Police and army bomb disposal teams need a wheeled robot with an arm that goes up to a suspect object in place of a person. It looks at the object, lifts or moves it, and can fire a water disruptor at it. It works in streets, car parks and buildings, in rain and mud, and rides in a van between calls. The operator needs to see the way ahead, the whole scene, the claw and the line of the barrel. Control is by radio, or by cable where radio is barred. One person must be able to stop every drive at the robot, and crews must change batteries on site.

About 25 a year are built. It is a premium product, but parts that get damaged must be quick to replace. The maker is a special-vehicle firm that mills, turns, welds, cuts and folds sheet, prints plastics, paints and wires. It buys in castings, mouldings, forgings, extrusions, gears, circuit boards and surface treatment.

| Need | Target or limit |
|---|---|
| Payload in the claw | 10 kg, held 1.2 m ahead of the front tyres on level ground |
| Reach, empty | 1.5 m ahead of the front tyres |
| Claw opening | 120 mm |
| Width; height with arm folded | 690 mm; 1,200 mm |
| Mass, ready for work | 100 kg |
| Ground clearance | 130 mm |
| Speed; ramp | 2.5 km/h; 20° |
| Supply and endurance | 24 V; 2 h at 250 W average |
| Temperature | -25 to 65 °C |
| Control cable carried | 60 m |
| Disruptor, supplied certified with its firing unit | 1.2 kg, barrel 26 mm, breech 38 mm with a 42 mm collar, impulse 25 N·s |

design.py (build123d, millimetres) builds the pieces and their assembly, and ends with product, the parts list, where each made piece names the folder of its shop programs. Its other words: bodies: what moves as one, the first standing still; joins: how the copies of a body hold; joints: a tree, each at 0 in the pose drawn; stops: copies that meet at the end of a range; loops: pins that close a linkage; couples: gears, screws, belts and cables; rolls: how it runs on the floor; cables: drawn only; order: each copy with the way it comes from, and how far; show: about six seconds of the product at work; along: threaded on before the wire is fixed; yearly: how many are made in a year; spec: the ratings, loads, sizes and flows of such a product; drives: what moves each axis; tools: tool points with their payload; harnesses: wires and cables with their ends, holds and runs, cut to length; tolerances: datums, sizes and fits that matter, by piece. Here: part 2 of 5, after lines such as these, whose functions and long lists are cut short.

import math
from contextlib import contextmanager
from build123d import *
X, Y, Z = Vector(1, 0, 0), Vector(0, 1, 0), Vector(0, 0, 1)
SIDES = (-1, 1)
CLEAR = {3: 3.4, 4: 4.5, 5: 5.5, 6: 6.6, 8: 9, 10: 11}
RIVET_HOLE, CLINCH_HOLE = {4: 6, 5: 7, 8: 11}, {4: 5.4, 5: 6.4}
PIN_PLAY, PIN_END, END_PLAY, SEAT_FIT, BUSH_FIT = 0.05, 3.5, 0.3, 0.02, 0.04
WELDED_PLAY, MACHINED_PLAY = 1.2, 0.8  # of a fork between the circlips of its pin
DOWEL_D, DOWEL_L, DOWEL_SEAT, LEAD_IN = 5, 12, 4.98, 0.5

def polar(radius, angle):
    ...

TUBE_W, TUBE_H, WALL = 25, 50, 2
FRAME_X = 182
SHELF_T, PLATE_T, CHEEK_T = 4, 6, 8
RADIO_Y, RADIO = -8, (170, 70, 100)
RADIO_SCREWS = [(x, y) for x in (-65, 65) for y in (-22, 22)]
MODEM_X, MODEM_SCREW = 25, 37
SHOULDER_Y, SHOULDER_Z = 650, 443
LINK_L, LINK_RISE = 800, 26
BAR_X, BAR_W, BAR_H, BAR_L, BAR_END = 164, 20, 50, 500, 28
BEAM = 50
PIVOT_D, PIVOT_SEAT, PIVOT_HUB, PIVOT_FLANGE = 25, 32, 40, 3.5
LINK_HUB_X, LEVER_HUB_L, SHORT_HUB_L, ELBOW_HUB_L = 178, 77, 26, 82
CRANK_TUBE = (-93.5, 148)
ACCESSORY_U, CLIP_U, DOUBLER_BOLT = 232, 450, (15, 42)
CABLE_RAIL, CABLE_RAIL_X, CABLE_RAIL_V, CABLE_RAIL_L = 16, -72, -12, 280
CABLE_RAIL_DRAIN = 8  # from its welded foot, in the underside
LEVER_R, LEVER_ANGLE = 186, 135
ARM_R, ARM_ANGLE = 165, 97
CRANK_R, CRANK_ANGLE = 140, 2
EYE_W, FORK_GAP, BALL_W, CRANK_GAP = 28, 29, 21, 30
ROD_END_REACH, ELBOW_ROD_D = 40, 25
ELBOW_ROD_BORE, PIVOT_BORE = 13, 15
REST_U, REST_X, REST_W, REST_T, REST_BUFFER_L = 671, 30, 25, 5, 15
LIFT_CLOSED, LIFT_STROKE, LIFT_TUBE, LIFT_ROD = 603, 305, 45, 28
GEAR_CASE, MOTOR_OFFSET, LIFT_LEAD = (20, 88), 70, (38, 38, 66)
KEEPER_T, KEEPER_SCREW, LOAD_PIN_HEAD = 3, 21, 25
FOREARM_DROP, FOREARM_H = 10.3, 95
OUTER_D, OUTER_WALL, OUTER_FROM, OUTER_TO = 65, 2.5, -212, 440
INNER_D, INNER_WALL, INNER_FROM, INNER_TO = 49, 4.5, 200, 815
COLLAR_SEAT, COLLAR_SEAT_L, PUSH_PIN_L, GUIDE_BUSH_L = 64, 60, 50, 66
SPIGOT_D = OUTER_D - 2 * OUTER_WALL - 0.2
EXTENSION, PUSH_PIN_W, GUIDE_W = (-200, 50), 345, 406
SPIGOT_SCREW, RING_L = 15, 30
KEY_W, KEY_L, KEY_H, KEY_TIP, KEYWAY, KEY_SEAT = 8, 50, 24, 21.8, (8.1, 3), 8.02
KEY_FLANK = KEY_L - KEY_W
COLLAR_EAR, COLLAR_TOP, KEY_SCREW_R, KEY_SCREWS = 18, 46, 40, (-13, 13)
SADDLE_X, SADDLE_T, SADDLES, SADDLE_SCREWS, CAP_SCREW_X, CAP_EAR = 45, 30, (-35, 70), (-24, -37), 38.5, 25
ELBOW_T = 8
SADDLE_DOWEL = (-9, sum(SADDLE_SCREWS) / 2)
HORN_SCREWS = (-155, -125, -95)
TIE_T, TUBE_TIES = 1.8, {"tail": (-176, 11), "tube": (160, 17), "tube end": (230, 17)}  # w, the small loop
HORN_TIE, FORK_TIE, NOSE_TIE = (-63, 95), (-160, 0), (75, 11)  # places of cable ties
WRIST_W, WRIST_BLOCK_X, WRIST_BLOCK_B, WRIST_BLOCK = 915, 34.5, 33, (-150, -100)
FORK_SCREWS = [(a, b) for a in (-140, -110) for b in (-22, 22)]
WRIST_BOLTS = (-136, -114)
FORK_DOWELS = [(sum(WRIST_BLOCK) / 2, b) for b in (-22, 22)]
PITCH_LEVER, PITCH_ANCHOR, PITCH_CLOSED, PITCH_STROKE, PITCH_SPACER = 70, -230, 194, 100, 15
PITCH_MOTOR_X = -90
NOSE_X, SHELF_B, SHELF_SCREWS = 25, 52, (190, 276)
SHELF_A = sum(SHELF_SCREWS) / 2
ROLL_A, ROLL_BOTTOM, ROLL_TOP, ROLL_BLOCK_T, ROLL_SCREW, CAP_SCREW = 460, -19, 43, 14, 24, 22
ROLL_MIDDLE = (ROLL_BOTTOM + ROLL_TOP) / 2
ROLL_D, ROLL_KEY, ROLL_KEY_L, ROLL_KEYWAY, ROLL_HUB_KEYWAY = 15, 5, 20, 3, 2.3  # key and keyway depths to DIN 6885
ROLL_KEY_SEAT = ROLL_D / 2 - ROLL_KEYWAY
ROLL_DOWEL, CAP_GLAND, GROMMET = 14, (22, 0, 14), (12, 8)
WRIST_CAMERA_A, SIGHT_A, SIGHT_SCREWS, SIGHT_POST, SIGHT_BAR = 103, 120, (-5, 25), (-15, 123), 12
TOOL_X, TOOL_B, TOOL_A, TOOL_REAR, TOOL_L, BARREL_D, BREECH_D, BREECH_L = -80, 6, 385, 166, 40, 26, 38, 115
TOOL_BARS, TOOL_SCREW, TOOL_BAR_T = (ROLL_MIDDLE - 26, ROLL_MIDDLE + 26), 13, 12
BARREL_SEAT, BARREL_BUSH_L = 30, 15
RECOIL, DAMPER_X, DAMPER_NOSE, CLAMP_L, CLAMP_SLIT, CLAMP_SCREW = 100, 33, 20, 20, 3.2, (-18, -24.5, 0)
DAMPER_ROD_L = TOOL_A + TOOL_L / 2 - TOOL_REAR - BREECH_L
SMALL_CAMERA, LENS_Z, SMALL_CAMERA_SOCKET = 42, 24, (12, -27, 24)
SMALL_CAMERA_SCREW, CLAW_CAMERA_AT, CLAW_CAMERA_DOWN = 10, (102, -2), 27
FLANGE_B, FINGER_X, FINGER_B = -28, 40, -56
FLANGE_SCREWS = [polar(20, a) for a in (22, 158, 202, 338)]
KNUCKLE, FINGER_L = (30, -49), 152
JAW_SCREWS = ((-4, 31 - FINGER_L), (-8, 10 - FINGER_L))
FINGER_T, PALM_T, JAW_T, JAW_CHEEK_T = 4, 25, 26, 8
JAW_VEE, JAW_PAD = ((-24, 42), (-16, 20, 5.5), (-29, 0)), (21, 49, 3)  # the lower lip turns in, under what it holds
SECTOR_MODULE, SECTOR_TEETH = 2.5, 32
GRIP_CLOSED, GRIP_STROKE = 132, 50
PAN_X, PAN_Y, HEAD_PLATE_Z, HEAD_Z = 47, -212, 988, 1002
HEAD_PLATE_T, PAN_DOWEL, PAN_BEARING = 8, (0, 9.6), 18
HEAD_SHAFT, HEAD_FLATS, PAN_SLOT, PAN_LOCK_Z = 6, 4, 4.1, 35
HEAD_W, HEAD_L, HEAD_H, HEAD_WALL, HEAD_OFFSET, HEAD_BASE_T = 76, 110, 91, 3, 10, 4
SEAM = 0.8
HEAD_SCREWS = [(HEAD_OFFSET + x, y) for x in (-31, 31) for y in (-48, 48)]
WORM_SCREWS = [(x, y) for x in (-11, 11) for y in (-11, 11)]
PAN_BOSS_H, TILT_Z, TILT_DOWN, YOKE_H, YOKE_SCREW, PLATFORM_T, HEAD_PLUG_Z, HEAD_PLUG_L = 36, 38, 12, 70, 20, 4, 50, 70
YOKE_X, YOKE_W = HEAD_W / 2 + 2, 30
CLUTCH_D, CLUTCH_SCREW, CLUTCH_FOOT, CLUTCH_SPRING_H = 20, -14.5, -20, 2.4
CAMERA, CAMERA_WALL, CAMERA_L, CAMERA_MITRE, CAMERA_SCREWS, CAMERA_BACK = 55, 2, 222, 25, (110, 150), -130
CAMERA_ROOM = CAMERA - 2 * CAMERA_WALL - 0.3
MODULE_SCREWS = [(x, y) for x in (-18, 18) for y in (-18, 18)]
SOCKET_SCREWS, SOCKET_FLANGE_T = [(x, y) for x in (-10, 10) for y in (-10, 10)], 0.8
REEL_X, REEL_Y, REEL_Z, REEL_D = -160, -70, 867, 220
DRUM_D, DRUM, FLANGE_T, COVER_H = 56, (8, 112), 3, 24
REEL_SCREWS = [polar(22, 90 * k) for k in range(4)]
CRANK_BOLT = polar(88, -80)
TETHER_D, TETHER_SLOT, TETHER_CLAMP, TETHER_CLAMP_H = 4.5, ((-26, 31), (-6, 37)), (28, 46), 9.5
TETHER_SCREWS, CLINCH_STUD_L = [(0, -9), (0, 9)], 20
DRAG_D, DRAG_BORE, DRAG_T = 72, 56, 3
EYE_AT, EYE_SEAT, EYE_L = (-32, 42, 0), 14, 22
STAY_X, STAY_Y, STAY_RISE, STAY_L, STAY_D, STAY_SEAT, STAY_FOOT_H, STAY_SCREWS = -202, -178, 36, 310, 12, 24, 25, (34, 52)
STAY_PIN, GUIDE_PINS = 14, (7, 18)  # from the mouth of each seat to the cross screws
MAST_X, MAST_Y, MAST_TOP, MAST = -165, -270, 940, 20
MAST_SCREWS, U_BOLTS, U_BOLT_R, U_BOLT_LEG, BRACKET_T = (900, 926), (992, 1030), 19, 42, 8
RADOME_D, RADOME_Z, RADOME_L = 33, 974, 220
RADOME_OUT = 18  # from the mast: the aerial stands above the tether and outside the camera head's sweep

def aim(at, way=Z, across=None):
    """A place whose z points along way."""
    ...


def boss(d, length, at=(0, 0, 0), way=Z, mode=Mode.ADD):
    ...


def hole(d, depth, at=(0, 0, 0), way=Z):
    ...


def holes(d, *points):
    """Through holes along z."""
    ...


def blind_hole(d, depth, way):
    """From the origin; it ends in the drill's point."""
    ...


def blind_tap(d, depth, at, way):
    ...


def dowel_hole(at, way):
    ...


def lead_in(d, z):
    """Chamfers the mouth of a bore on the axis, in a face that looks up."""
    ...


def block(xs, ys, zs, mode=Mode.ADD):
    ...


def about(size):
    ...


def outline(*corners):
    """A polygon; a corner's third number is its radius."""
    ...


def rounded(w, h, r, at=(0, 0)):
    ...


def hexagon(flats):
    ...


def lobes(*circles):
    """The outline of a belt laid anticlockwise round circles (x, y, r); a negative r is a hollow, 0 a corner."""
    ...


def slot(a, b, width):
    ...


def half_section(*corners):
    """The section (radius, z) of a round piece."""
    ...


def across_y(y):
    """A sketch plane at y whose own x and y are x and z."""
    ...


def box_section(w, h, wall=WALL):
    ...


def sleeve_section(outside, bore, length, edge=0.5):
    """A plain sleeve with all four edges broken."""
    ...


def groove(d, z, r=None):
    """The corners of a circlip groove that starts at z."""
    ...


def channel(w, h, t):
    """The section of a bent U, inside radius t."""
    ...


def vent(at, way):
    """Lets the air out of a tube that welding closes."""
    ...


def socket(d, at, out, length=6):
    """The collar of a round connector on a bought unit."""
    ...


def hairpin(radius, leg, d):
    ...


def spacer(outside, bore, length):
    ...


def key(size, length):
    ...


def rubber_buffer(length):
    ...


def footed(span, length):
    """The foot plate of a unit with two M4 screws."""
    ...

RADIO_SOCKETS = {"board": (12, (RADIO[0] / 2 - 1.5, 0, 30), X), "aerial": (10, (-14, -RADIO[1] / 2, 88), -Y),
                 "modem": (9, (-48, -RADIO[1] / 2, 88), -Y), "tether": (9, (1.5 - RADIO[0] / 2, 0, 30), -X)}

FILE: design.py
def make_radio_unit():
    w, length, h = RADIO
    with BuildPart() as unit:
        extrude(rounded(w - 3, length - 3, 4), h - 20)
        extrude(Plane.XY.offset(h - 20) * rounded(w, length, 5), 20)
        fillet(unit.edges().group_by(Axis.Z)[-1], 3)
        for x, rise in ((20, 34), (32, 43), (44, 52)):  # cooling ribs over the transmitter
            extrude(across_y(0) * outline((x - 3, h), (x + 3, h), (x + 2, h + rise, 1.5), (x - 2, h + rise, 1.5)), length / 2 - 5, both=True)
        for x in (-72, 20, 72):  # the lid's screws
            boss(6, 1.5, (x, -length / 2, h - 8), -Y)
        for place in RADIO_SOCKETS.values():
            socket(*place)
        for x, y in RADIO_SCREWS:
            hole(5, 9, (x, y, 0))
    return unit.part


def make_radio_modem():
    with BuildPart() as unit:
        extrude(rounded(62, 48, 3), 30)
        fillet(unit.edges().group_by(Axis.Z)[-1], 2)
        footed(MODEM_SCREW, 30)
        socket(7, (31, -14, 18), X)
    return unit.part


# Reel, tether guide and aerials

def make_reel_drum():
    a, b, r, seat = *DRUM, DRUM_D / 2, (32 - SEAT_FIT) / 2  # seats of two 6002 bearings
    with BuildPart() as drum:
        revolve(half_section((16.5, a), (r, a), (r, b), (16.5, b), (seat, b - 0.5), (seat, b - 9), (14, b - 9), (14, a + 9), (seat, a + 9), (seat, a + 0.5)), Axis.Z)
        for x, y in REEL_SCREWS:
            blind_tap(5, 10, (x, y, a), Z)
            blind_tap(5, 10, (x, y, b), -Z)
    return drum.part


def make_reel_flange():
    with BuildPart() as flange:
        boss(REEL_D, FLANGE_T)
        holes(28, (0, 0))
        holes(CLEAR[5], *REEL_SCREWS)
        extrude(slot(*TETHER_SLOT, 9), FLANGE_T, mode=Mode.SUBTRACT)  # the tether's inner end comes through at a slant
        holes(4, *[Vector(TETHER_CLAMP) + at for at in TETHER_SCREWS])
    return flange.part


def make_tether_clamp():
    with BuildPart() as clamp:  # its two halves, as tightened on the jacket and the turned-back braid
        extrude(rounded(16, 28, 3), TETHER_CLAMP_H)
        hole(TETHER_D + 0.1, 16, (-8, 0, TETHER_CLAMP_H / 2), X)
        holes(CLEAR[4], *TETHER_SCREWS)
    return clamp.part


def slip_ring_seat(low, high):
    """A slip fit, with a notch for the ring's tab."""
    hole(13, high - low, (0, 0, low))
    block((-8.6, 0), about(3.6), (low, high), Mode.SUBTRACT)


def make_reel_cover():
    r = REEL_D / 2 - 6
    with BuildPart() as cover:
        revolve(half_section((r - 2.5, 0), (r, 0), (r, COVER_H, 4), (0, COVER_H), (0, COVER_H - 2.5), (r - 2.5, COVER_H - 2.5, 1.5)), Axis.Z)
        for x, y in REEL_SCREWS:
            boss(14, COVER_H - 1, (x, y, 0))
        boss(14, 13, (*CRANK_BOLT, 10))
        boss(23, 11, (0, 0, 12))
        slip_ring_seat(12, 18)
        holes(8.2, *REEL_SCREWS)
        hole(7, 12, (*CRANK_BOLT, COVER_H), -Z)
    return cover.part


def make_cover_sleeve():
    return washer(5.3, 8, COVER_H)


def make_crank_insert():
    with BuildPart() as insert:
        boss(7, 10, way=-Z)
        holes(6, (0, 0))
    return insert.part


def make_tether():
    halves, r = 46, 72
    step = (DRUM[1] - DRUM[0]) / halves
    with BuildPart() as coil:
        with BuildSketch(Plane.XZ):
            with BuildLine():
                Polyline((r, DRUM[0]), (DRUM_D / 2, DRUM[0]), (DRUM_D / 2, DRUM[1]), (r, DRUM[1]))
                for k in range(halves):
                    ThreePointArc((r, DRUM[0] + k * step), (r + 0.1 * (-1) ** k, DRUM[0] + (k + 0.5) * step), (r, DRUM[0] + (k + 1) * step))
            make_face()
        revolve(axis=Axis.Z)
    return coil.part


def make_drag_washer():
    return washer(DRAG_BORE, DRAG_D, DRAG_T)


def make_drag_cushion():
    return washer(DRAG_BORE, DRAG_D, DRAG_T)  # squeezed by 30%, it presses the felt on with 50 N: 0.5 N m, or 7 to 17 N on the tether


def make_slip_ring_body():
    with BuildPart() as body:
        boss(12.5, 16, (0, 0, 1))
        block((-8.25, 0), about(3), (1, 17))
        hole(6, 13)
    return body.part


def make_slip_ring_core():
    with BuildPart() as core:
        boss(5.9, 18.95, (0, 0, -6))
    return core.part


STAY_WAY, STAY_SIDE = Vector(polar(1, 180 - STAY_RISE)), polar(12, 90 - STAY_RISE)


def make_stay_foot():
    y, z = STAY_SIDE
    with BuildPart() as foot:
        extrude(outline((y, z), (-y, -z), (-y, -STAY_FOOT_H), (62, -STAY_FOOT_H), (62, z)), 12.5, both=True)
        blind_hole(STAY_D + 0.1, STAY_SEAT, -STAY_WAY)
        hole(CLEAR[5], 12.5, STAY_WAY * -STAY_PIN, -Z)
        for at in STAY_SCREWS:
            hole(CLEAR[6], 40, (at, -STAY_FOOT_H, 0), Y)
    return foot.part


def make_stay():
    with BuildPart() as stay:
        boss(STAY_D, STAY_L + 2 * STAY_SEAT, (0, 0, -STAY_SEAT))
        for z in (-STAY_PIN, *[STAY_L + at for at in GUIDE_PINS]):
            hole(5, STAY_D, (-STAY_D / 2, 0, z), X)
    return stay.part


def make_tether_guide():
    y, z = STAY_SIDE
    with BuildPart() as guide:
        extrude(outline((y, z), (-10, 24, 8), (-10, 56, 4), (-32, 56, 4), (-32, 8, 6), (-y, -z)), 10, both=True)
        blind_hole(STAY_D + 0.1, STAY_SEAT, STAY_WAY)
        for at in GUIDE_PINS:
            hole(CLEAR[5], 10, STAY_WAY * at, -Z)
        hole(EYE_SEAT, EYE_L, EYE_AT, X)
    return guide.part


def make_tether_eye():
    r, mouth, entry = EYE_SEAT / 2 - 0.1, (16.5, 13.5), (5.8, -EYE_L)
    with BuildPart() as bell:  # its flare bends the tether on six diameters
        with BuildSketch(Plane.XZ):
            with BuildLine():
                Polyline(mouth, (18, mouth[1]), (18, 10), (10, 0), (r, 0), (r, -EYE_L), entry)
                ThreePointArc(entry, (3, -10), mouth)
            make_face()
        revolve(axis=Axis.Z)
    return bell.part


def make_aerial_bracket():
    a, outer = MAST / 2, -RADOME_OUT - U_BOLT_R - 9
    foot, low, top = MAST_SCREWS[0] - 12, U_BOLTS[0] - 10, U_BOLTS[1] + 20
    with BuildPart() as plate:
        extrude(outline((-a, foot, 4), (a, foot, 4), (a, top, 4), (outer, top, 4), (outer, low, 4), (-a, low - 12, 6)), BRACKET_T)
        holes(CLEAR[5], *[(0, z) for z in MAST_SCREWS], *[(s * U_BOLT_R - RADOME_OUT, z) for s in SIDES for z in U_BOLTS])
    return plate.part


def make_u_bolt():
    return hairpin(U_BOLT_R, U_BOLT_LEG, 5)


def make_video_aerial():
    with BuildPart() as radome:
        boss(RADOME_D, RADOME_L)
        hole(RADOME_D - 4, RADOME_L, (0, 0, 70))
    return radome.part


def make_video_aerial_cap():
    with BuildPart() as cap:
        revolve(half_section((RADOME_D / 2, -36), (21, -36), (21, 4, 3), (0, 4), (0, 0), (RADOME_D / 2, 0)), Axis.Z)
    return cap.part


def make_whip_aerial():
    rake = Vector(0, *polar(1, 102))
    with BuildPart() as whip:
        revolve(half_section((0, -14), (5, -14), (5, 0), (8, 0), (8, 6), (6.5, 8), (6.5, 68), (4, 80), (0, 80)), Axis.Z)
        boss(4.5, 295, Z * 74, rake)
        boss(6.5, 12, Z * 74 + rake * 290, rake)
    return whip.part


# Lower link, bellcrank and elbow rod

def make_link_bar():
    with BuildPart() as bar:
        extrude(Plane.XY.offset(-BAR_END) * box_section(BAR_W, BAR_H), BAR_L + BAR_END)
        hole(PIVOT_HUB, BAR_W, (-BAR_W / 2, 0, 0), X)
        hole(RIVET_HOLE[8], WALL, (BAR_W / 2, 0, ACCESSORY_U), -X)
        hole(RIVET_HOLE[4], WALL, (BAR_W / 2, 0, CLIP_U), -X)
    return bar.part


def make_link_doubler():
    with BuildPart() as plate:
        extrude(outline((-26, -26, 12), (26, -26), (130, -21, 3), (130, 52, 6), (-10, 52, 6), (-26, 20, 6)), 3)
        holes(PIVOT_HUB + 0.2, (0, 0))
        holes(CLEAR[5], DOUBLER_BOLT)
    return plate.part


def make_link_cross_member():
    with BuildPart() as tube:
        extrude(box_section(BEAM, BEAM), BAR_X + BAR_W / 2, both=True)
    return tube.part


def make_link_beam():
    with BuildPart() as beam:
        extrude(Plane.XY.offset(-BAR_END) * box_section(BEAM, BEAM), LINK_L - BAR_L - BEAM + BAR_END)
        hole(PIVOT_HUB, BEAM, (-BEAM / 2, 0, 0), X)
    return beam.part


def make_rest_plate():
    with BuildPart() as plate:  # the rod pin's spacers land on two of these before the forearm can meet the link; the rod passes between them
        extrude(rounded(REST_W, 40, 3), REST_T)
        holes(5, (0, 0))
    return plate.part


def make_rest_buffer():
    return rubber_buffer(REST_BUFFER_L)


def make_cable_rail():
    with BuildPart() as rail:
        extrude(box_section(CABLE_RAIL, CABLE_RAIL, 1.5), CABLE_RAIL_L)
        vent((0, -CABLE_RAIL / 2, CABLE_RAIL_DRAIN), Y)
    return rail.part


def pivot_hub(length):
    with BuildPart() as part:
        revolve(sleeve_section(PIVOT_HUB - 0.2, PIVOT_SEAT, length), Axis.Z)
    return part.part


def make_lever_hub():
    return pivot_hub(LEVER_HUB_L)


def make_short_hub():
    return pivot_hub(SHORT_HUB_L)


def make_elbow_hub():
    return pivot_hub(ELBOW_HUB_L)


def make_bellcrank_tube():
    length, r, seat = CRANK_TUBE[1] - CRANK_TUBE[0], PIVOT_HUB / 2, PIVOT_SEAT / 2
    with BuildPart() as tube:
        revolve(half_section((seat + 0.5, 0), (r, 0), (r, length), (seat + 0.5, length), (seat, length - 0.5), (seat, length - 18), (15, length - 18),
                             (15, 18), (seat, 18), (seat, 0.5)), Axis.Z)
    return tube.part


def lever(radius, pin, *windows):
    with BuildPart() as plate:
        extrude(lobes((0, 0, 28), (radius, 0, 17)), PLATE_T)
        holes(PIVOT_HUB + 0.2, (0, 0))
        holes(pin, (radius, 0))
        for x, d in windows:  # lightening holes
            holes(d, (x, 0))
    return plate.part


def make_shoulder_lever():
    return lever(LEVER_R, 12, (58, 22), (94, 20), (128, 18))


def make_bellcrank_arm():
    return lever(ARM_R, 12, (56, 26), (92, 22), (124, 18))


def make_rod_arm():
    return lever(CRANK_R, 16, (56, 26), (92, 22))


def make_elbow_rod():
    length = LINK_L - 2 * ROD_END_REACH
    with BuildPart() as rod:
        boss(ELBOW_ROD_D, length)
        hole(ELBOW_ROD_BORE, length)
        blind_tap(16, 30, (0, 0, 0), Z)
        blind_tap(16, 30, (0, 0, length), -Z)
    return rod.part


def make_rod_end():
    with BuildPart() as end:
        Cylinder(21, 15)
        boss(14, 10, (15, 0, 0), X)
        boss(16, 42, (24, 0, 0), X)
        Sphere(14.3, mode=Mode.SUBTRACT)
    return end.part


def make_rod_end_ball():
    with BuildPart() as ball:
        Sphere(14.25)
        Cylinder(15, BALL_W, mode=Mode.INTERSECT)
        holes(16, (0, 0))
    return ball.part


def make_rod_spacer():
    return spacer(20, 16.25, SADDLE_X - BALL_W / 2 - END_PLAY)


def make_crank_spacer():
    return spacer(20, 16.25, (CRANK_GAP - BALL_W) / 2 - END_PLAY)


def flanged_bush(bore, seat, length, flange, t):
    r = (seat + BUSH_FIT) / 2
    with BuildPart() as bush:
        revolve(half_section((bore / 2, t), (flange / 2, t), (flange / 2, 0), (r, 0), (r, t - length + 0.4), (r - 0.4, t - length), (bore / 2, t - length)), Axis.Z)
    return bush.part


def make_pivot_bush():
    return flanged_bush(PIVOT_D, PIVOT_SEAT, 20, 39, PIVOT_FLANGE)


def make_wrist_bush():
    return flanged_bush(16, 22, 16, 28, 3)


def make_tilt_bush():
    return washer(6.04, 10, 8)


# Pins: diameter, and the width between their circlips
PINS = {"Shoulder pin": (PIVOT_D, 2 * (FRAME_X + CHEEK_T) + WELDED_PLAY), "Clevis pin": (12, FORK_GAP + 2 * PLATE_T + WELDED_PLAY), "Crank pin": (16, CRANK_GAP + 2 * PLATE_T + WELDED_PLAY),
        "Elbow pin": (PIVOT_D, 2 * (SADDLE_X + ELBOW_T) + MACHINED_PLAY), "Rod pin": (16, 2 * (SADDLE_X + ELBOW_T) + MACHINED_PLAY),
        "Wrist pin": (16, 2 * (WRIST_BLOCK_X + PLATE_T) + MACHINED_PLAY), "Anchor pin": (12, 2 * (WRIST_BLOCK_X + PLATE_T) + MACHINED_PLAY),
        "Pitch pin": (12, 2 * (NOSE_X + PLATE_T) + MACHINED_PLAY), "Gripper pin": (8, JAW_T + 2 * FINGER_T + MACHINED_PLAY)}


def pivot_pin(name):
    d, grip = PINS[name]
    r, end = (d - PIN_PLAY) / 2, grip / 2 + PIN_END
    half = [*groove(d, grip / 2, r), (r, end - 0.5), (r - 0.5, end), (PIVOT_BORE / 2 if d == PIVOT_D else 0, end)]
    with BuildPart() as pin:
        revolve(half_section(*[(a, -z) for a, z in reversed(half)], *half), Axis.Z)
    return pin.part


def make_shoulder_pin():
    return pivot_pin("Shoulder pin")


def make_elbow_pin():
    return pivot_pin("Elbow pin")


def make_clevis_pin():
    return pivot_pin("Clevis pin")


def make_crank_pin():
    return pivot_pin("Crank pin")


def make_rod_pin():
    return pivot_pin("Rod pin")


def make_wrist_pin():
    return pivot_pin("Wrist pin")


def make_anchor_pin():
    return pivot_pin("Anchor pin")


def make_pitch_pin():
    return pivot_pin("Pitch pin")


def make_gripper_pin():
    return pivot_pin("Gripper pin")


# Actuators: the rear pin lies along x at the origin, and the rod points along y

def gear_case_and_motor():
    rear, front = GEAR_CASE
    with BuildPart() as case:
        extrude(across_y(rear) * outline((-33, -33, 22), (33, -33, 22), (33, MOTOR_OFFSET + 33, 30), (-33, MOTOR_OFFSET + 33, 30)), front - rear, dir=Y)
        fillet(case.edges().group_by(Axis.Y)[0], 8)
        for s in SIDES:  # the cover's screw bosses
            boss(9, 46, (s * 32, front, 34), -Y)
            boss(12, 12, (s * 32, front - 26, 34), -Y)
            boss(7, 3, (s * 32, front - 46, 34), -Y)
        extrude(across_y(front - 32) * (rounded(90, 160, 1, (0, MOTOR_OFFSET / 2)) - lobes((-11, -11, 21), (11, -11, 21), (3, MOTOR_OFFSET + 3, 29), (-3, MOTOR_OFFSET + 3, 29))),
                0.8, dir=Y, mode=Mode.SUBTRACT)  # the cover's joint
        boss(36, 4, (0, rear, 0), -Y)
        revolve(Plane.XY.offset(MOTOR_OFFSET) * outline((0, front), (32, front), (32, front + 14), (33.5, front + 14), (33.5, front + 20), (32, front + 20), (32, front + 66),
                                                       (33, front + 66), (33, front + 70), (31, front + 70), (31, front + 92, 6), (0, front + 92)), Axis((0, 0, MOTOR_OFFSET), Y))
    return case.part


def eye(d, width, length, pin):
    """A flat lug that runs from its pin along y."""
    way = math.copysign(d / 2, length)
    extrude(Plane.YZ * lobes((0, 0, d / 2), (length, -way, 0), (length, way, 0)), width / 2, both=True)
    hole(pin, width, (-width / 2, 0, 0), X)


def make_lift_actuator():
    with BuildPart() as actuator:
        add(gear_case_and_motor())
        eye(26, EYE_W, GEAR_CASE[0], 12)
        boss(LIFT_TUBE, LIFT_CLOSED - 38 - GEAR_CASE[1], (0, GEAR_CASE[1], 0), Y)
        hole(LIFT_ROD + 0.1, LIFT_CLOSED, (0, 113, 0), Y)
        boss(13, 6, LIFT_LEAD, -X)
    return actuator.part


def push_rod(d, length, lug, width, pin):
    with BuildPart() as rod:
        eye(lug, width, -lug * 0.8, pin)
        boss(d, length - lug * 0.8, (0, -length, 0), Y)
    return rod.part


def make_lift_actuator_rod():
    r = LIFT_ROD / 2
    with BuildPart() as rod:  # round to its end, so that the wiper seals over the whole stroke
        boss(LIFT_ROD, LIFT_CLOSED - 113 + r, (0, r, 0), -Y)
        chamfer(rod.edges().group_by(Axis.Y)[-1], 1)
        hole(12, LIFT_ROD, (-r, 0, 0), X)
    return rod.part


def make_load_pin():
    d, grip = PINS["Clevis pin"]
    r, reach = (d - PIN_PLAY) / 2, grip + PIN_END
    with BuildPart() as pin:  # its keeper plate holds it in, and turned the way it measures
        revolve(half_section((0, -reach), (r - 1, -reach), (r, 1 - reach), (r, 0), (10, 0), (10, LOAD_PIN_HEAD, 2), (0, LOAD_PIN_HEAD)), Axis.Z)
        extrude(lobes((0, 0, 11), (KEEPER_SCREW, 0, 6)), KEEPER_T)
        holes(CLEAR[5], (KEEPER_SCREW, 0))
    return pin.part


def make_actuator_band():
    with BuildPart() as band:
        boss(LIFT_TUBE + 2, 10)
        block(about(12), (-LIFT_TUBE / 2 - 7, 0), (0, 10))
        holes(LIFT_TUBE, (0, 0))
    return band.part


EXTENSION_REAR = OUTER_FROM - GEAR_CASE[1]


def make_extension_actuator():
    front, spigot = GEAR_CASE[1], SPIGOT_D
    with BuildPart() as actuator:
        add(gear_case_and_motor())
        boss(30, 12, (0, GEAR_CASE[0], 0), -Y)
        boss(7, 2, (0, GEAR_CASE[0], MOTOR_OFFSET + 20), -Y)  # the grease screw
        boss(7, 2, (-14, GEAR_CASE[0], MOTOR_OFFSET + 14), -Y)  # the cover's screw
        extrude(across_y(GEAR_CASE[0] + 8) * rounded(10, 56, 4, (-33, 48)), 14, dir=Y)  # the cover's rib
        boss(spigot, 2 * SPIGOT_SCREW, (0, front, 0), Y)
        boss(38, 335, (0, front, 0), Y)
        hole(25.1, 400, (0, 130, 0), Y)
        socket(12, (-33, 36, -5), -X)
        for way in (X, -X, -Z):
            hole(5, 10, Y * (front + SPIGOT_SCREW) + way * spigot / 2, -way)
    return actuator.part


def make_extension_rod():
    return push_rod(25, PUSH_PIN_W + EXTENSION[0] - EXTENSION_REAR - 130, 22, 22, 10)


def make_pitch_actuator():
    with BuildPart() as actuator:
        extrude(across_y(20) * lobes((0, 0, 20), (PITCH_MOTOR_X, 0, 35)), 30, dir=Y)
        boss(60, 18, (PITCH_MOTOR_X, 50, 0), Y)
        eye(24, 2 * (WRIST_BLOCK_X - PITCH_SPACER) - 1, 20, 12)
        boss(28, PITCH_CLOSED - 72, (0, 50, 0), Y)
        hole(18.1, PITCH_CLOSED, (0, 40, 0), Y)
        socket(9, (19, 40, 0), X)
    return actuator.part


def make_pitch_motor_cover():
    with BuildPart() as cover:
        boss(68, 10, (PITCH_MOTOR_X, 20, 0), -Y)
        fillet(cover.edges().group_by(Axis.Y)[0], 2)
        boss(16, 13, (PITCH_MOTOR_X, 20, 0), -Y)
        for x, z in (polar(34, angle) for angle in (70, 190, 310)):  # ears and their screws
            boss(7, 4, (PITCH_MOTOR_X + x, 20, z), -Y)
            boss(4.5, 6, (PITCH_MOTOR_X + x, 20, z), -Y)
    return cover.part


def make_pitch_rod():
    return push_rod(18, PITCH_CLOSED - 40, 24, 2 * (NOSE_X - PITCH_SPACER) - 1, 12)


def make_pitch_spacer():
    return spacer(18, 12.2, PITCH_SPACER)

def make_grip_actuator():
    with BuildPart() as actuator:
        extrude(across_y(12) * slot((0, 5), (0, -27), 24), 20, dir=Y)
        boss(24, 42, (0, 32, -27), Y)
        eye(16, PALM_T, 12, 8)
        boss(20, GRIP_CLOSED - 48, (0, 32, 0), Y)
        hole(14.1, GRIP_CLOSED, (0, 36, 0), Y)
        boss(5.5, 2, (0, 32, 13), Y)  # its sealed header
    return actuator.part


def make_grip_rod():
    return push_rod(14, GRIP_CLOSED - 36, 16, PALM_T, 8)


# Elbow and forearm

ELBOW_Y, ELBOW_Z = SHOULDER_Y - polar(LINK_L, LINK_RISE)[0], SHOULDER_Z + polar(LINK_L, LINK_RISE)[1]
ROD_PIN = polar(CRANK_R, CRANK_ANGLE + FOREARM_DROP)


def on_forearm(y, z):
    """(w, h) of a point of the folded robot."""
    return tuple(Vector(y - ELBOW_Y, z - ELBOW_Z).rotate(Axis.Z, FOREARM_DROP))[:2]


def elbow_plate(*rear):
    with BuildPart() as plate:
        extrude(lobes((0, 0, 30), (*ROD_PIN, 20), (84, 82, 8), *rear), ELBOW_T)
        holes(PIVOT_D, (0, 0))
        holes(16, ROD_PIN)
        holes(40, (18, 56), (68, 22))  # lightening holes
        hole(4, 31, (0, 0, ELBOW_T / 2), -Y)  # a set screw keeps the pin from turning
        holes(CLEAR[6], *[(w, FOREARM_H + h) for w in SADDLES for h in SADDLE_SCREWS])
        holes(DOWEL_D, *[(w + SADDLE_DOWEL[0], FOREARM_H + SADDLE_DOWEL[1]) for w in SADDLES])
    return plate.part


def make_left_elbow_plate():
    return elbow_plate((-46, 82, 8), (-46, 50, 8))


def make_right_elbow_plate():
    up = Vector(polar(1, 90 + FOREARM_DROP))
    with BuildPart() as plate:  # its horn carries the camera head
        add(elbow_plate((0, 110, -20), (*on_forearm(HORN_SCREWS[-1] + 10, HEAD_PLATE_Z), 0), (*on_forearm(HORN_SCREWS[0] - 16, HEAD_PLATE_Z), 0), (-125, 148, 8)))
        for y in HORN_SCREWS:
            blind_tap(4, 10, (*on_forearm(y, HEAD_PLATE_Z), ELBOW_T / 2), -up)
        holes(8, *[(HORN_TIE[0] + 9 * s, HORN_TIE[1]) for s in SIDES])  # for a cable tie
    return plate.part


def make_elbow_saddle():
    with BuildPart() as saddle:
        extrude(outline((-SADDLE_X, -45), (SADDLE_X, -45), (SADDLE_X, -0.5), (-SADDLE_X, -0.5)), SADDLE_T / 2, both=True)
        holes(OUTER_D, (0, 0))
        for s in SIDES:
            blind_tap(6, 12, (s * CAP_SCREW_X, -0.5, 0), -Y)
            dowel_hole((s * SADDLE_X, SADDLE_DOWEL[1], -SADDLE_DOWEL[0]), X * -s)
            for h in SADDLE_SCREWS:
                blind_tap(6, 12, (s * SADDLE_X, h, 0), X * -s)
    return saddle.part


def make_elbow_cap():
    with BuildPart() as cap:
        extrude(outline((-SADDLE_X, 0.5), (SADDLE_X, 0.5), (SADDLE_X, CAP_EAR), (29, CAP_EAR, 7), (16, 40, 14), (-16, 40, 14), (-29, CAP_EAR, 7), (-SADDLE_X, CAP_EAR)), SADDLE_T / 2, both=True)
        holes(OUTER_D, (0, 0))
        for s in SIDES:
            hole(CLEAR[6], CAP_EAR, (s * CAP_SCREW_X, 0, 0), Y)
    return cap.part


def key_slot(width, middle=0, travel=0):
    reach = (KEY_FLANK + travel) / 2
    return slot((0, middle - reach), (0, middle + reach), width)


def make_outer_tube():
    with BuildPart() as tube:  # drawn cylinder tube, bore 60 H11; ground under the collar
        boss(OUTER_D, OUTER_TO - OUTER_FROM - COLLAR_SEAT_L, (0, OUTER_FROM, 0), Y)
        boss(COLLAR_SEAT, COLLAR_SEAT_L, (0, OUTER_TO, 0), -Y)
        hole(OUTER_D - 2 * OUTER_WALL, OUTER_TO - OUTER_FROM, (0, OUTER_FROM, 0), Y)
        for way in (Z, -Z, X):
            hole(CLEAR[5], OUTER_D, (0, OUTER_FROM + SPIGOT_SCREW, 0), way)
        extrude(key_slot(KEY_SEAT, GUIDE_W), -OUTER_D, mode=Mode.SUBTRACT)
    return tube.part


def make_inner_tube():
    with BuildPart() as tube:  # ground outside
        boss(INNER_D, INNER_TO - INNER_FROM, (0, INNER_FROM, 0), Y)
        hole(INNER_D - 2 * INNER_WALL, INNER_TO - INNER_FROM, (0, INNER_FROM, 0), Y)
        extrude(Plane.XY.offset(KEYWAY[1] - INNER_D / 2) * key_slot(KEYWAY[0], GUIDE_W - sum(EXTENSION) / 2, EXTENSION[1] - EXTENSION[0]), -4, mode=Mode.SUBTRACT)  # keyway
        hole(9.97, INNER_D, (-INNER_D / 2, PUSH_PIN_W, 0), X)
        hole(5, INNER_D, (-INNER_D / 2, INNER_FROM + RING_L / 2, 0), X)
        for a in WRIST_BOLTS:
            hole(6.1, INNER_D, (0, WRIST_W + a, -INNER_D / 2))
    return tube.part


def make_inner_tube_plug():
    r = INNER_D / 2 - INNER_WALL
    with BuildPart() as plug:  # its ribs, which the tube presses flat
        revolve(half_section((0, 0), (r - 2, 0), (r - 2, -10), (r, -10), (r, 0), (24, 0), (24, 3, 1.5), (0, 3)), Axis.Z)
    return plug.part


def make_guide_ring():
    with BuildPart() as ring:
        revolve(sleeve_section(OUTER_D - 2 * OUTER_WALL - 0.3, INNER_D + 0.1, RING_L), Axis.Z)
        hole(5.1, OUTER_D, (-OUTER_D / 2, 0, RING_L / 2), X)
    return ring.part


def make_guide_bush():
    bore, seat, rear, relief = INNER_D / 2 + 0.15, OUTER_D / 2 - OUTER_WALL - 0.15, -GUIDE_BUSH_L, PUSH_PIN_L / 2 + 1
    with BuildPart() as bush:  # the push pin runs into its relieved end
        revolve(half_section((relief, rear), (seat - 0.5, rear), (seat, rear + 0.5), (seat, 0), (OUTER_D / 2, 0), (OUTER_D / 2, 5), (bore + 0.5, 5), (bore, 4.5), (bore, -36), (relief, -38)), Axis.Z)
        extrude(Plane.XZ * key_slot(KEYWAY[0], GUIDE_W - OUTER_TO), OUTER_D, dir=Y, mode=Mode.SUBTRACT)
    return bush.part


def unslit_guide_collar():
    ear, top = COLLAR_EAR, COLLAR_TOP
    with BuildPart() as collar:
        extrude(lobes((0, 0, 35.5), (ear + 8.5, 35.5, -8.5), (ear - 1, top - 1, 1), (1 - ear, top - 1, 1), (-ear - 8.5, 35.5, -8.5)), KEY_L / 2, both=True)
        holes(COLLAR_SEAT + 0.05, (0, 0))
        lead_in(COLLAR_SEAT + 0.05, KEY_L / 2)
        for w in KEY_SCREWS:
            hole(CLEAR[5], ear, (-ear, KEY_SCREW_R, w), X)
            hole(5, ear, (0, KEY_SCREW_R, w), X)
    return collar.part


def make_guide_collar():
    with BuildPart() as collar:  # its ears are screwed tight on the key, and keep it upright in the tube's slot
        add(unslit_guide_collar())
        block(about(KEY_W), (0, COLLAR_TOP), about(KEY_L), Mode.SUBTRACT)
    return collar.part


def make_guide_key():
    with BuildPart() as guide:  # a shot at full pitch twists the telescope with 160 N m: 68 MPa on 42 x 2.4 of flank
        extrude(Plane.XY.offset(KEY_TIP) * key_slot(KEY_W), KEY_H)
        for w in KEY_SCREWS:
            hole(5.2, KEY_W, (-KEY_W / 2, w, KEY_SCREW_R), X)
    return guide.part


def make_tube_tie(bundle):
    """Its large loop goes round the outer tube, the small one round the cables."""
    with BuildPart() as tie:
        extrude(lobes((0, 0, OUTER_D / 2 + TIE_T), (tie_offset(bundle), 0, bundle / 2 + TIE_T)), 3.8, both=True)
        block((-6, 6), (OUTER_D / 2, OUTER_D / 2 + 8), about(11))
        holes(OUTER_D, (0, 0))
        holes(bundle, (tie_offset(bundle), 0))
    return tie.part


def tie_offset(bundle):
    return (OUTER_D + bundle) / 2 + TIE_T


def dowel(d, length):
    with BuildPart() as part:
        boss(d, length)
        chamfer(part.edges().filter_by(GeomType.CIRCLE), d / 10)
    return part.part


def make_push_pin():
    return dowel(10, PUSH_PIN_L)


def make_dowel():
    return dowel(DOWEL_D, DOWEL_L)


# Wrist

def make_wrist_block():
    middle = sum(WRIST_BLOCK) / 2
    with BuildPart() as part:
        extrude(rounded(2 * WRIST_BLOCK_X, 2 * WRIST_BLOCK_B, 4), (WRIST_BLOCK[1] - WRIST_BLOCK[0]) / 2, both=True)
        holes(INNER_D + 0.1, (0, 0))
        lead_in(INNER_D + 0.1, WRIST_BLOCK[1] - middle)
        for a in WRIST_BOLTS:
            hole(6.1, 2 * WRIST_BLOCK_B, (0, -WRIST_BLOCK_B, a - middle), Y)
        for s in SIDES:
            for a, b in FORK_SCREWS:
                blind_tap(6, 12, (s * WRIST_BLOCK_X, b, a - middle), X * -s)
            for _, b in FORK_DOWELS:
                dowel_hole((s * WRIST_BLOCK_X, b, 0), X * -s)
    return part.part


def make_wrist_fork():
    with BuildPart() as fork:
        extrude(lobes((0, 0, 32), (-148, 26, 6), (PITCH_ANCHOR - 5, -8, 10), (PITCH_ANCHOR, -PITCH_LEVER, 15), (PITCH_ANCHOR + 23, -40, -8)), PLATE_T)
        holes(16, (0, 0))
        holes(12, (PITCH_ANCHOR, -PITCH_LEVER))
        holes(CLEAR[6], *FORK_SCREWS)
        extrude(slot((-218, -15), (-186, -6), 20), PLATE_T, mode=Mode.SUBTRACT)  # a window
        holes(DOWEL_D, *FORK_DOWELS)
        holes(8, *[(FORK_TIE[0], FORK_TIE[1] + 9 * s) for s in SIDES])  # for a cable tie
    return fork.part


def make_nose_plate():
    front = ROLL_A + 32
    with BuildPart() as plate:
        extrude(lobes((0, 0, 28), (0, -PITCH_LEVER, 15), (50, ROLL_BOTTOM - 20, -20), (TOOL_A + TOOL_SCREW, TOOL_BARS[0], 9), (front - 4, ROLL_BOTTOM + 4, 4), (front - 4, ROLL_TOP - 4, 4),
                      (330, SHELF_B - 11, 10), (70, SHELF_B - 11, 10)), PLATE_T)
        extrude(slot((165, 11), (340, 11), 34), PLATE_T, mode=Mode.SUBTRACT)
        holes(22, (0, 0))
        holes(8, *[(NOSE_TIE[0], NOSE_TIE[1] + 9 * s) for s in SIDES])  # for a cable tie
        holes(12, (0, -PITCH_LEVER))
        holes(CLEAR[5], (ROLL_A - ROLL_SCREW, ROLL_MIDDLE), *[(ROLL_A + s * ROLL_SCREW, b) for s in SIDES for b in (ROLL_BOTTOM + ROLL_BLOCK_T / 2, ROLL_TOP - ROLL_BLOCK_T / 2)])
        holes(CLEAR[4], *[(a, SHELF_B - 7) for a in SHELF_SCREWS])
        holes(CLEAR[6], *[(TOOL_A + s * TOOL_SCREW, b) for s in SIDES for b in TOOL_BARS])
        holes(DOWEL_D, *[(TOOL_A, b) for b in TOOL_BARS], (ROLL_A - ROLL_DOWEL, ROLL_BOTTOM + ROLL_BLOCK_T / 2), (ROLL_A + ROLL_DOWEL, ROLL_TOP - ROLL_BLOCK_T / 2))
        holes(CLEAR[4], *[Vector(CLAW_CAMERA_AT) + polar(s * SMALL_CAMERA_SCREW, 90 - CLAW_CAMERA_DOWN) for s in SIDES])
        holes(4, *[(SIGHT_A, b) for b in SIGHT_SCREWS])
    return plate.part


def make_camera_shelf():
    with BuildPart() as shelf:
        extrude(rounded(2 * NOSE_X, SHELF_SCREWS[1] - SHELF_SCREWS[0] + 16, 2), -12)
        holes(CLEAR[4], *[(0, WRIST_CAMERA_A + y - SHELF_A) for y in CAMERA_SCREWS])
        for s in SIDES:
            for a in SHELF_SCREWS:
                blind_tap(4, 8, (s * NOSE_X, a - SHELF_A, -7), X * -s)
    return shelf.part


def make_roll_block():
    with BuildPart() as part:
        extrude(rounded(2 * NOSE_X, 64, 2), -ROLL_BLOCK_T)
        holes(27, (0, 0))
        hole(32 - SEAT_FIT, 9, way=-Z)  # seat of a 6002 bearing
        lead_in(32 - SEAT_FIT, 0)
        for s in SIDES:
            blind_tap(3, 6, (0, s * CAP_SCREW, 0), -Z)
            dowel_hole((s * NOSE_X, ROLL_DOWEL, -ROLL_BLOCK_T / 2), X * -s)
            for a in (-ROLL_SCREW, ROLL_SCREW):
                blind_tap(5, 10, (s * NOSE_X, a, -ROLL_BLOCK_T / 2), X * -s)
    return part.part


def make_roll_spindle():
    with BuildPart() as spindle:
        revolve(half_section((3, -3.4), (4, -4), (4, FLANGE_B), (25.5, FLANGE_B), (26, FLANGE_B + 0.5), (26, FLANGE_B + 6), (10, FLANGE_B + 6), (10, ROLL_BOTTOM), (ROLL_D / 2, ROLL_BOTTOM),
                             *groove(ROLL_D, ROLL_TOP), (ROLL_D / 2, ROLL_TOP + 3.5), (7, ROLL_TOP + 4), (3, ROLL_TOP + 4)), Axis.Z)
        holes(5, *FLANGE_SCREWS)
        extrude(Plane.YZ.offset(ROLL_KEY_SEAT) * slot(*[(0, ROLL_MIDDLE + s * (ROLL_KEY_L - ROLL_KEY) / 2) for s in SIDES], ROLL_KEY), ROLL_KEY, mode=Mode.SUBTRACT)
    return spindle.part


def make_roll_key():
    return key(ROLL_KEY, ROLL_KEY_L)


def make_roll_spacer():
    return spacer(20, 15.25, 5.9)


def make_roll_gearmotor():
    with BuildPart() as motor:
        extrude(rounded(2 * NOSE_X, 68, 5, (0, -4)), 16, both=True)
        boss(32, 10, (0, -38, 0), -Y)
        boss(38, 60, (0, -44, 0), -Y)
        boss(36, 176, (0, -44, 0), -Y)
        socket(9, (0, -220, 0), -Y)
        holes(26.1, (0, 0))
        for s in SIDES:
            hole(5, 10, (s * NOSE_X, -ROLL_SCREW, 0), X * -s)
    return motor.part


def make_roll_output():
    with BuildPart() as sleeve:
        Cylinder(13, 32)
        holes(ROLL_D, (0, 0))
        block((0, ROLL_D / 2 + ROLL_HUB_KEYWAY), about(ROLL_KEY), about(32), Mode.SUBTRACT)
    return sleeve.part


def make_slip_ring_cap():
    with BuildPart() as cap:
        extrude(lobes((0, -CAP_SCREW, 5), (0, 0, 19), (0, CAP_SCREW, 5), (0, 0, 19)), 3)
        revolve(half_section((0, 0), (16, 0), (16, 6), (11, 11), (11, 23.5, 2), (0, 23.5)), Axis.Z)
        boss(17, 15, CAP_GLAND, -X)  # the lead leaves sideways, below the camera's view
        hole(27, 4.5)
        slip_ring_seat(0, 21.3)
        hole(*GROMMET, CAP_GLAND, -X)
        hole(6, CAP_GLAND[0], CAP_GLAND, -X)
        block((0, 12), about(5.6), (0, CAP_GLAND[2]), Mode.SUBTRACT)
        holes(CLEAR[3], (0, -CAP_SCREW), (0, CAP_SCREW))
    return cap.part


def make_cable_grommet():
    r = GROMMET[0] / 2
    with BuildPart() as grommet:  # its sealing lips, which seat and cable press flat
        revolve(half_section((2.3, -GROMMET[1]), (r, -GROMMET[1]), (r, 0), (7.5, 0), (7.5, 3), (4, 12), (2.3, 12)), Axis.Z)
    return grommet.part


def make_tool_mount():
    face = -NOSE_X - PLATE_T - TOOL_X
    with BuildPart() as mount:  # the barrel slides in its bushes, and the damper bears on its front face
        extrude(outline((-20, -19, 10), (30, -28, 8), (face, -28), (face, 40), (-20, 36, 18)), TOOL_L / 2, both=True)
        holes(BARREL_SEAT, (0, 0))
        lead_in(BARREL_SEAT, TOOL_L / 2)
        holes(16, (DAMPER_X, 0))
        holes(20, (19, 23))
        for b in TOOL_BARS:
            dowel_hole((face, b - TOOL_B, 0), -X)
            for s in SIDES:
                blind_tap(6, 15, (face, b - TOOL_B, s * TOOL_SCREW), -X)
    return mount.part


def make_tool_bar():
    with BuildPart() as bar:  # two of these lead the recoil into both nose plates
        Box(TOOL_L, TOOL_BAR_T, 2 * NOSE_X)
        holes(CLEAR[6], (-TOOL_SCREW, 0), (TOOL_SCREW, 0))
    return bar.part


def make_barrel_bush():
    return washer(BARREL_D + 0.06, BARREL_SEAT + BUSH_FIT, BARREL_BUSH_L)


def unslit_recoil_clamp():
    x, y, _ = CLAMP_SCREW
    with BuildPart() as clamp:
        extrude(lobes((0, 0, 24.5), (x - 6.5, -19.5, -6.5), (x + 1, -29, 1), (15, -27, 3), (DAMPER_X, 0, 9)), CLAMP_L / 2, both=True)
        holes(BREECH_D, (0, 0))
        holes(8.2, (DAMPER_X, 0))
        hole(CLEAR[4], -x, CLAMP_SCREW, X)
        blind_tap(4, 13, (0, y, 0), X)
    return clamp.part


def make_recoil_clamp():
    with BuildPart() as clamp:  # it sits behind the breech's collar, which drives it back
        add(unslit_recoil_clamp())
        block(about(CLAMP_SLIT), (-BREECH_D, 0), about(CLAMP_L), Mode.SUBTRACT)
    return clamp.part


def make_recoil_damper():
    with BuildPart() as damper:  # a shot of 25 N s gives the 1.4 kg that slide 225 J: 2.3 kN over the stroke
        boss(22, RECOIL + 30)
        fillet(damper.edges().group_by(Axis.Z)[-1], 3)
        boss(16, DAMPER_NOSE, way=-Z)
        hole(10.1, DAMPER_NOSE + RECOIL + 10, (0, 0, -DAMPER_NOSE))
        extrude(Plane.XY.offset(RECOIL + 30) * hexagon(8), -6, mode=Mode.SUBTRACT)
    return damper.part


def make_recoil_damper_rod():
    with BuildPart() as rod:
        boss(10, DAMPER_ROD_L + RECOIL + 10, (0, 0, -DAMPER_ROD_L))
        boss(8, CLAMP_L + 12, (0, 0, -DAMPER_ROD_L), -Z)
    return rod.part


def make_disruptor():
    r = BARREL_D / 2
    with BuildPart() as tool:
        revolve(half_section((0, -8), (6, -8), (6, 0), (BREECH_D / 2, 0, 3), (BREECH_D / 2, BREECH_L), (21, BREECH_L), (21, 140), (r, 150), (r, 485, 3), (0, 485)), Axis.Z)
    return tool.part


def make_sight_post():
    with BuildPart() as bar:
        block(about(SIGHT_BAR), about(SIGHT_BAR), SIGHT_POST)
        for b in SIGHT_SCREWS:
            hole(CLEAR[4], SIGHT_BAR, (-SIGHT_BAR / 2, 0, b), X)
        blind_tap(6, 13, (0, 0, SIGHT_POST[1]), -Z)
    return bar.part


SMALL_CAMERA_HOLES = [((s * SMALL_CAMERA / 2, 0, LENS_Z + t * SMALL_CAMERA_SCREW), X * -s) for s in SIDES for t in SIDES]


def make_small_camera():
    with BuildPart() as camera:
        block(about(SMALL_CAMERA), about(SMALL_CAMERA), (6, SMALL_CAMERA))
        fillet(camera.edges(), 3)
        boss(14, 6)
        hole(6, 12)
        for at, way in SMALL_CAMERA_HOLES:
            hole(4, 9, at, way)
        for s in SIDES:  # cooling slots
            for t in SIDES:
                for z in (LENS_Z - 8, LENS_Z, LENS_Z + 8):
                    extrude(Plane.YZ.offset(s * SMALL_CAMERA / 2) * slot((t * 7, z), (t * 15, z), 3), 1, both=True, mode=Mode.SUBTRACT)
        boss(24, 14, (0, SMALL_CAMERA / 2, LENS_Z), Y)
        hole(18, 3, (0, 35, LENS_Z), -Y)
        socket(9, Vector(SMALL_CAMERA_SOCKET) + Y * 6, -Y)
    return camera.part


# Gripper

def make_palm():
    drop = FINGER_B - FLANGE_B
    with BuildPart() as palm:
        extrude(lobes((FINGER_X, drop, 11), (28, -6, 6), (-28, -6, 6), (-FINGER_X, drop, 11), (-23.5, -17.5, -5.5), (23.5, -17.5, -5.5)), PALM_T / 2, both=True)
        holes(8, (-FINGER_X, drop), (FINGER_X, drop))
        hole(8, 12, way=-Y)
        for x, z in FLANGE_SCREWS:
            hole(CLEAR[5], 12, (x, 0, z), -Y)
    return palm.part


def finger(first):
    """Drawn about its pivot with x outward; first is where the sector's first tooth stands, in pitches."""
    pitch_r = SECTOR_MODULE * SECTOR_TEETH / 2
    base, root, tip, step = pitch_r * math.cos(math.radians(20)), pitch_r - 1.25 * SECTOR_MODULE, pitch_r + SECTOR_MODULE, 360 / SECTOR_TEETH

    def involute(r):
        a = math.acos(min(base / r, 1))
        return math.degrees(math.tan(a) - a)

    def flank(r):
        return step / 4 - 0.15 + involute(pitch_r) - involute(r)

    middles = [180 - (first + k) * step for k in range(5)]
    with BuildSketch() as sector:
        with BuildLine():
            for m in middles:
                for s in SIDES:
                    ThreePointArc(*[polar(r, m + s * flank(r)) for r in (root, pitch_r, tip)])
                    Line(polar(root, m + s * flank(root)), polar(root, m + s * step / 2))
                Line(polar(tip, m - flank(tip)), polar(tip, m + flank(tip)))
            Polyline(polar(root, middles[0] + step / 2), (0, -13), (4, 11), polar(root, middles[-1] - step / 2))
        make_face()
    with BuildPart() as plate:
        extrude(lobes((0, 0, 13), (KNUCKLE[0] - 31, KNUCKLE[1], -20), (*JAW_SCREWS[0], 7), (*JAW_SCREWS[1], 7), (*KNUCKLE, 11)), FINGER_T)
        extrude(sector.sketch, FINGER_T, dir=Z)
        holes(8, (0, 0), KNUCKLE)
        holes(CLEAR[5], *JAW_SCREWS)
    return plate.part


def make_left_finger():
    return finger(-0.75)


def make_right_finger():
    return finger(-1.25)


def jaw_section():
    return Pos(0, -FINGER_L) * outline(*JAW_VEE, (-1, 0, 6), (6, JAW_VEE[0][1], 6))


def make_jaw():
    with BuildPart() as jaw:
        extrude(jaw_section(), JAW_T / 2, both=True)
        holes(5, *JAW_SCREWS)
    return jaw.part


def make_jaw_cheek():
    with BuildPart() as cheek:  # one on each side carries the vee on to a width of 50
        extrude(jaw_section(), JAW_CHEEK_T)
        holes(CLEAR[5], *JAW_SCREWS)
    return cheek.part


def make_jaw_pad():
    with BuildPart() as pad:
        extrude(rounded(*JAW_PAD[:2], 2), JAW_PAD[2])
    return pad.part


# Cameras and the pan-tilt head

def make_camera_tube():
    with BuildPart() as tube:
        extrude(Plane.XZ * box_section(CAMERA, CAMERA, CAMERA_WALL), CAMERA_L + 20, dir=Y)
        split(bisect_by=Plane(origin=(0, CAMERA_L, 0), z_dir=(0, *polar(1, -CAMERA_MITRE))), keep=Keep.BOTTOM)
        for y in CAMERA_SCREWS:
            hole(RIVET_HOLE[4], CAMERA_WALL, (0, y, -CAMERA / 2))
        hole(CLEAR[3], CAMERA, (-CAMERA / 2, 5, 0), X)
    return tube.part


def make_camera_back():
    with BuildPart() as back:
        extrude(rounded(CAMERA_ROOM, CAMERA_ROOM, 2), -10)
        holes(16.5, (0, 0))
        holes(CLEAR[3], *MODULE_SCREWS)
        holes(3, *SOCKET_SCREWS)
        for s in SIDES:
            blind_tap(3, 8, (s * CAMERA_ROOM / 2, 0, -5), X * -s)
    return back.part


def make_socket_flange():
    with BuildPart() as flange:
        extrude(rounded(27, 27, 3), SOCKET_FLANGE_T)
        holes(16.2, (0, 0))
        holes(3.2, *SOCKET_SCREWS)
    return flange.part


def make_camera_window():
    with BuildPart() as window:
        extrude(rounded(CAMERA_ROOM, CAMERA_ROOM, 2), 4)
    return window.part


def make_zoom_camera():
    with BuildPart() as camera:
        extrude(across_y(10) * rounded(44, 44, 3), 95, dir=Y)
        boss(38, 75, (0, 105, 0), Y)
        hole(32, 3, (0, 180, 0), -Y)
        boss(16, 16, (0, 10, 0), -Y)
        for x, z in MODULE_SCREWS:
            hole(3, 8, (x, 10, z), Y)
    return camera.part


def make_camera_plug():
    with BuildPart() as plug:
        revolve(half_section((8, -5), (10.5, -5), (10.5, 8), (8, 8), (8, 14), (9.5, 14), (9.5, 22), (6, 26), (6, 32), (0, 32), (0, 0), (8, 0)), Axis.Z)
    return plug.part


def make_camera_visor():
    with BuildPart() as visor:  # drawn open side up
        extrude(Plane.XZ * channel(CAMERA + 3.2, 38, 1.5), 190, dir=Y)
        extrude(Plane.YZ * outline((60, 38), (190, 12), (190, 38)), CAMERA, both=True, mode=Mode.SUBTRACT)
    return visor.part


def make_head_plate():
    horn = SADDLE_X + ELBOW_T / 2 - PAN_X
    with BuildPart() as plate:
        extrude(outline((-22, -40, 6), (44, -40, 6), (44, 45, 6), (horn + 14, 130, 6), (horn - 14, 130, 6), (-22, 45, 6)), HEAD_PLATE_T)
        holes(8.2, (0, 0))
        holes(3.1, PAN_DOWEL)
        holes(CLEAR[4], *[(horn, y - PAN_Y) for y in HORN_SCREWS])
    return plate.part


def make_pan_post():
    top, seat = HEAD_BASE_T + PAN_BOSS_H - 0.5, HEAD_PLATE_Z + HEAD_PLATE_T - HEAD_Z
    with BuildPart() as part:
        revolve(half_section((0, seat - 20), (3.1, seat - 20), (4, seat - 19.1), (4, seat), (12.5, seat), (12.5, -1), (7.25, -1), (7.25, HEAD_BASE_T), (6, HEAD_BASE_T),
                             *groove(12, HEAD_BASE_T + PAN_BEARING + 5), (6, top - 0.5), (5.5, top), (0, top)), Axis.Z)
        holes(2.98, PAN_DOWEL)
        block(about(PAN_SLOT), about(14), (top - 10, top), Mode.SUBTRACT)  # takes the flats of the motor's shaft
        hole(3, 7, (0, 0, PAN_LOCK_Z), X)  # a set screw takes up their play
    return part.part


def make_head_base():
    with BuildPart() as base:
        extrude(rounded(HEAD_W, HEAD_L, 6, (HEAD_OFFSET, 0)), HEAD_BASE_T)
        holes(18.5, (0, 0))
        holes(CLEAR[3], *WORM_SCREWS, *HEAD_SCREWS)
    return base.part


def make_pan_boss():
    seat = (21 - SEAT_FIT / 2) / 2  # of two 6801 bearings, whose thin rings take a lighter fit
    with BuildPart() as part:
        revolve(half_section((11, 0), (19, 0), (19, PAN_BOSS_H), (11.5, PAN_BOSS_H), (11, PAN_BOSS_H - 0.5), (11, PAN_BEARING + 5.5), (seat, PAN_BEARING + 5),
                             (seat, PAN_BEARING), (9.25, PAN_BEARING), (9.25, 5), (seat, 5), (seat, 0.5)), Axis.Z)
        holes(CLEAR[3], *WORM_SCREWS)
        hole(5, 20, (0, 0, PAN_LOCK_Z - HEAD_BASE_T), X)  # the way to the post's set screw
    return part.part


def make_pan_spacer():
    return spacer(15, 12.2, PAN_BEARING - 5)


def make_head_housing():
    a, b, t = HEAD_W / 2, HEAD_L / 2, HEAD_WALL
    with BuildPart() as housing:
        extrude(Plane.YZ * outline((-b, HEAD_BASE_T), (b, HEAD_BASE_T), (b, HEAD_H, 22), (-b, HEAD_H, 22)), a, both=True)
        fillet([e for e in housing.edges() if abs(abs(e.center().X) - a) < 0.01 and e.center().Z > HEAD_BASE_T + 1], 6)
        with BuildPart(mode=Mode.SUBTRACT) as room:
            extrude(Plane.YZ * outline((t - b, 0), (b - t, 0), (b - t, HEAD_H - t, 22 - t), (t - b, HEAD_H - t, 22 - t)), a - t, both=True)
            fillet([e for e in room.edges() if abs(abs(e.center().X) - a + t) < 0.01 and e.center().Z > 1], 6 - t)
        for x, y in HEAD_SCREWS:
            boss(10, 14, (x - HEAD_OFFSET, y, HEAD_BASE_T))
            hole(2.3, 12, (x - HEAD_OFFSET, y, HEAD_BASE_T))
        boss(18, 8, (-a, 0, TILT_Z), X)
        hole(10.2, 8, (-a, 0, TILT_Z), X)
        hole(8, t, (a, 0, TILT_Z), -X)
        for y, z in WORM_SCREWS:
            with Locations(aim((a, y, TILT_Z + z), X)):
                CounterSinkHole(CLEAR[3] / 2, 3.4, t, 90)
        hole(16.4, t, (0, -b, HEAD_PLUG_Z), Y)
        skin = rounded(2 * HEAD_L, 3 * HEAD_H, 1) - outline((SEAM - b, 0), (b - SEAM, 0), (b - SEAM, HEAD_H - SEAM, 22 - SEAM), (SEAM - b, HEAD_H - SEAM, 22 - SEAM))
        for s in SIDES:  # the seams between its hood and its cheeks
            extrude(Plane.YZ.offset(s * (a - 9)) * skin, SEAM / 2, both=True, mode=Mode.SUBTRACT)
    return housing.part


def make_head_motor():
    with BuildPart() as motor:
        extrude(rounded(43, 32, 3, (-6.5, 0)), -25)
        boss(24, 21, (-28, 0, -12.5), -X)
        hole(6.1, 20, way=-Z)
        for x, y in WORM_SCREWS:
            hole(3, 8, (x, y, 0), -Z)
    return motor.part


def make_head_motor_shaft():
    with BuildPart() as shaft:
        boss(HEAD_SHAFT, 30, (0, 0, -20))
        for s in SIDES:
            block(about(8), (s * HEAD_FLATS / 2, s * 4), (0.3, 10), Mode.SUBTRACT)
    return shaft.part


def make_head_socket():
    with BuildPart() as shell:
        revolve(half_section((0, -13), (6, -13), (6, -8), (8, -8), (8, 0), (12, 0), (12, 3), (9, 3), (9, 12), (0, 12)), Axis.Z)
    return shell.part


def make_head_plug():
    with BuildPart() as plug:
        revolve(half_section((9, 4), (12.5, 4), (12.5, 18), (10.5, 20), (10.5, 56), (9, 56), (9, 64), (6, HEAD_PLUG_L), (0, HEAD_PLUG_L), (0, 12), (9, 12)), Axis.Z)
    return plug.part


def yoke_arm(foot, corner):
    a = YOKE_W / 2
    with BuildPart() as arm:
        extrude(outline((-a, foot, corner), (a, foot, corner), (a, 42, 12), (28, YOKE_H - 14, 6), (28, YOKE_H), (-28, YOKE_H), (-28, YOKE_H - 14, 6), (-a, 42, 12)), PLATE_T)
        for s in SIDES:
            blind_tap(3, 7, (s * YOKE_SCREW, YOKE_H, PLATE_T / 2), -Y)
    return arm.part


def make_yoke_arm():
    with BuildPart() as arm:
        add(yoke_arm(-13, 11))
        blind_tap(3, 11.5, (0, -13, PLATE_T / 2), Y)
        holes(6, (0, 0))
    return arm.part


def unslit_driven_yoke_arm():
    a = YOKE_W / 2
    with BuildPart() as arm:
        add(yoke_arm(CLUTCH_FOOT, 1.5))
        holes(CLUTCH_D, (0, 0))
        hole(3.2, a, (-a, CLUTCH_SCREW, PLATE_T / 2), X)
        hole(3, a, (0, CLUTCH_SCREW, PLATE_T / 2), X)
    return arm.part


def make_driven_yoke_arm():
    with BuildPart() as arm:  # a slip clutch: its sprung screw is set until the arm turns on the hub at 2.5 N m, so a shot cannot overload the worm
        add(unslit_driven_yoke_arm())
        block(about(CLAMP_SLIT), (CLUTCH_FOOT, 0), (0, PLATE_T), Mode.SUBTRACT)
    return arm.part


def make_tilt_hub():
    r = CLUTCH_D / 2
    with BuildPart() as part:  # broached to both flats of the shaft; the set screw only takes up the play
        revolve(half_section((0, -1.5), (r + 2, -1.5), (r + 2, 0), (r, 0), (r, PLATE_T - LEAD_IN), (r - LEAD_IN, PLATE_T), (0, PLATE_T)), Axis.Z)
        block(about(HEAD_SHAFT + 0.05), about(HEAD_FLATS + 0.02), about(4 * PLATE_T), Mode.SUBTRACT)
        hole(3, r, (0, 0, PLATE_T / 2), -Y)
    return part.part
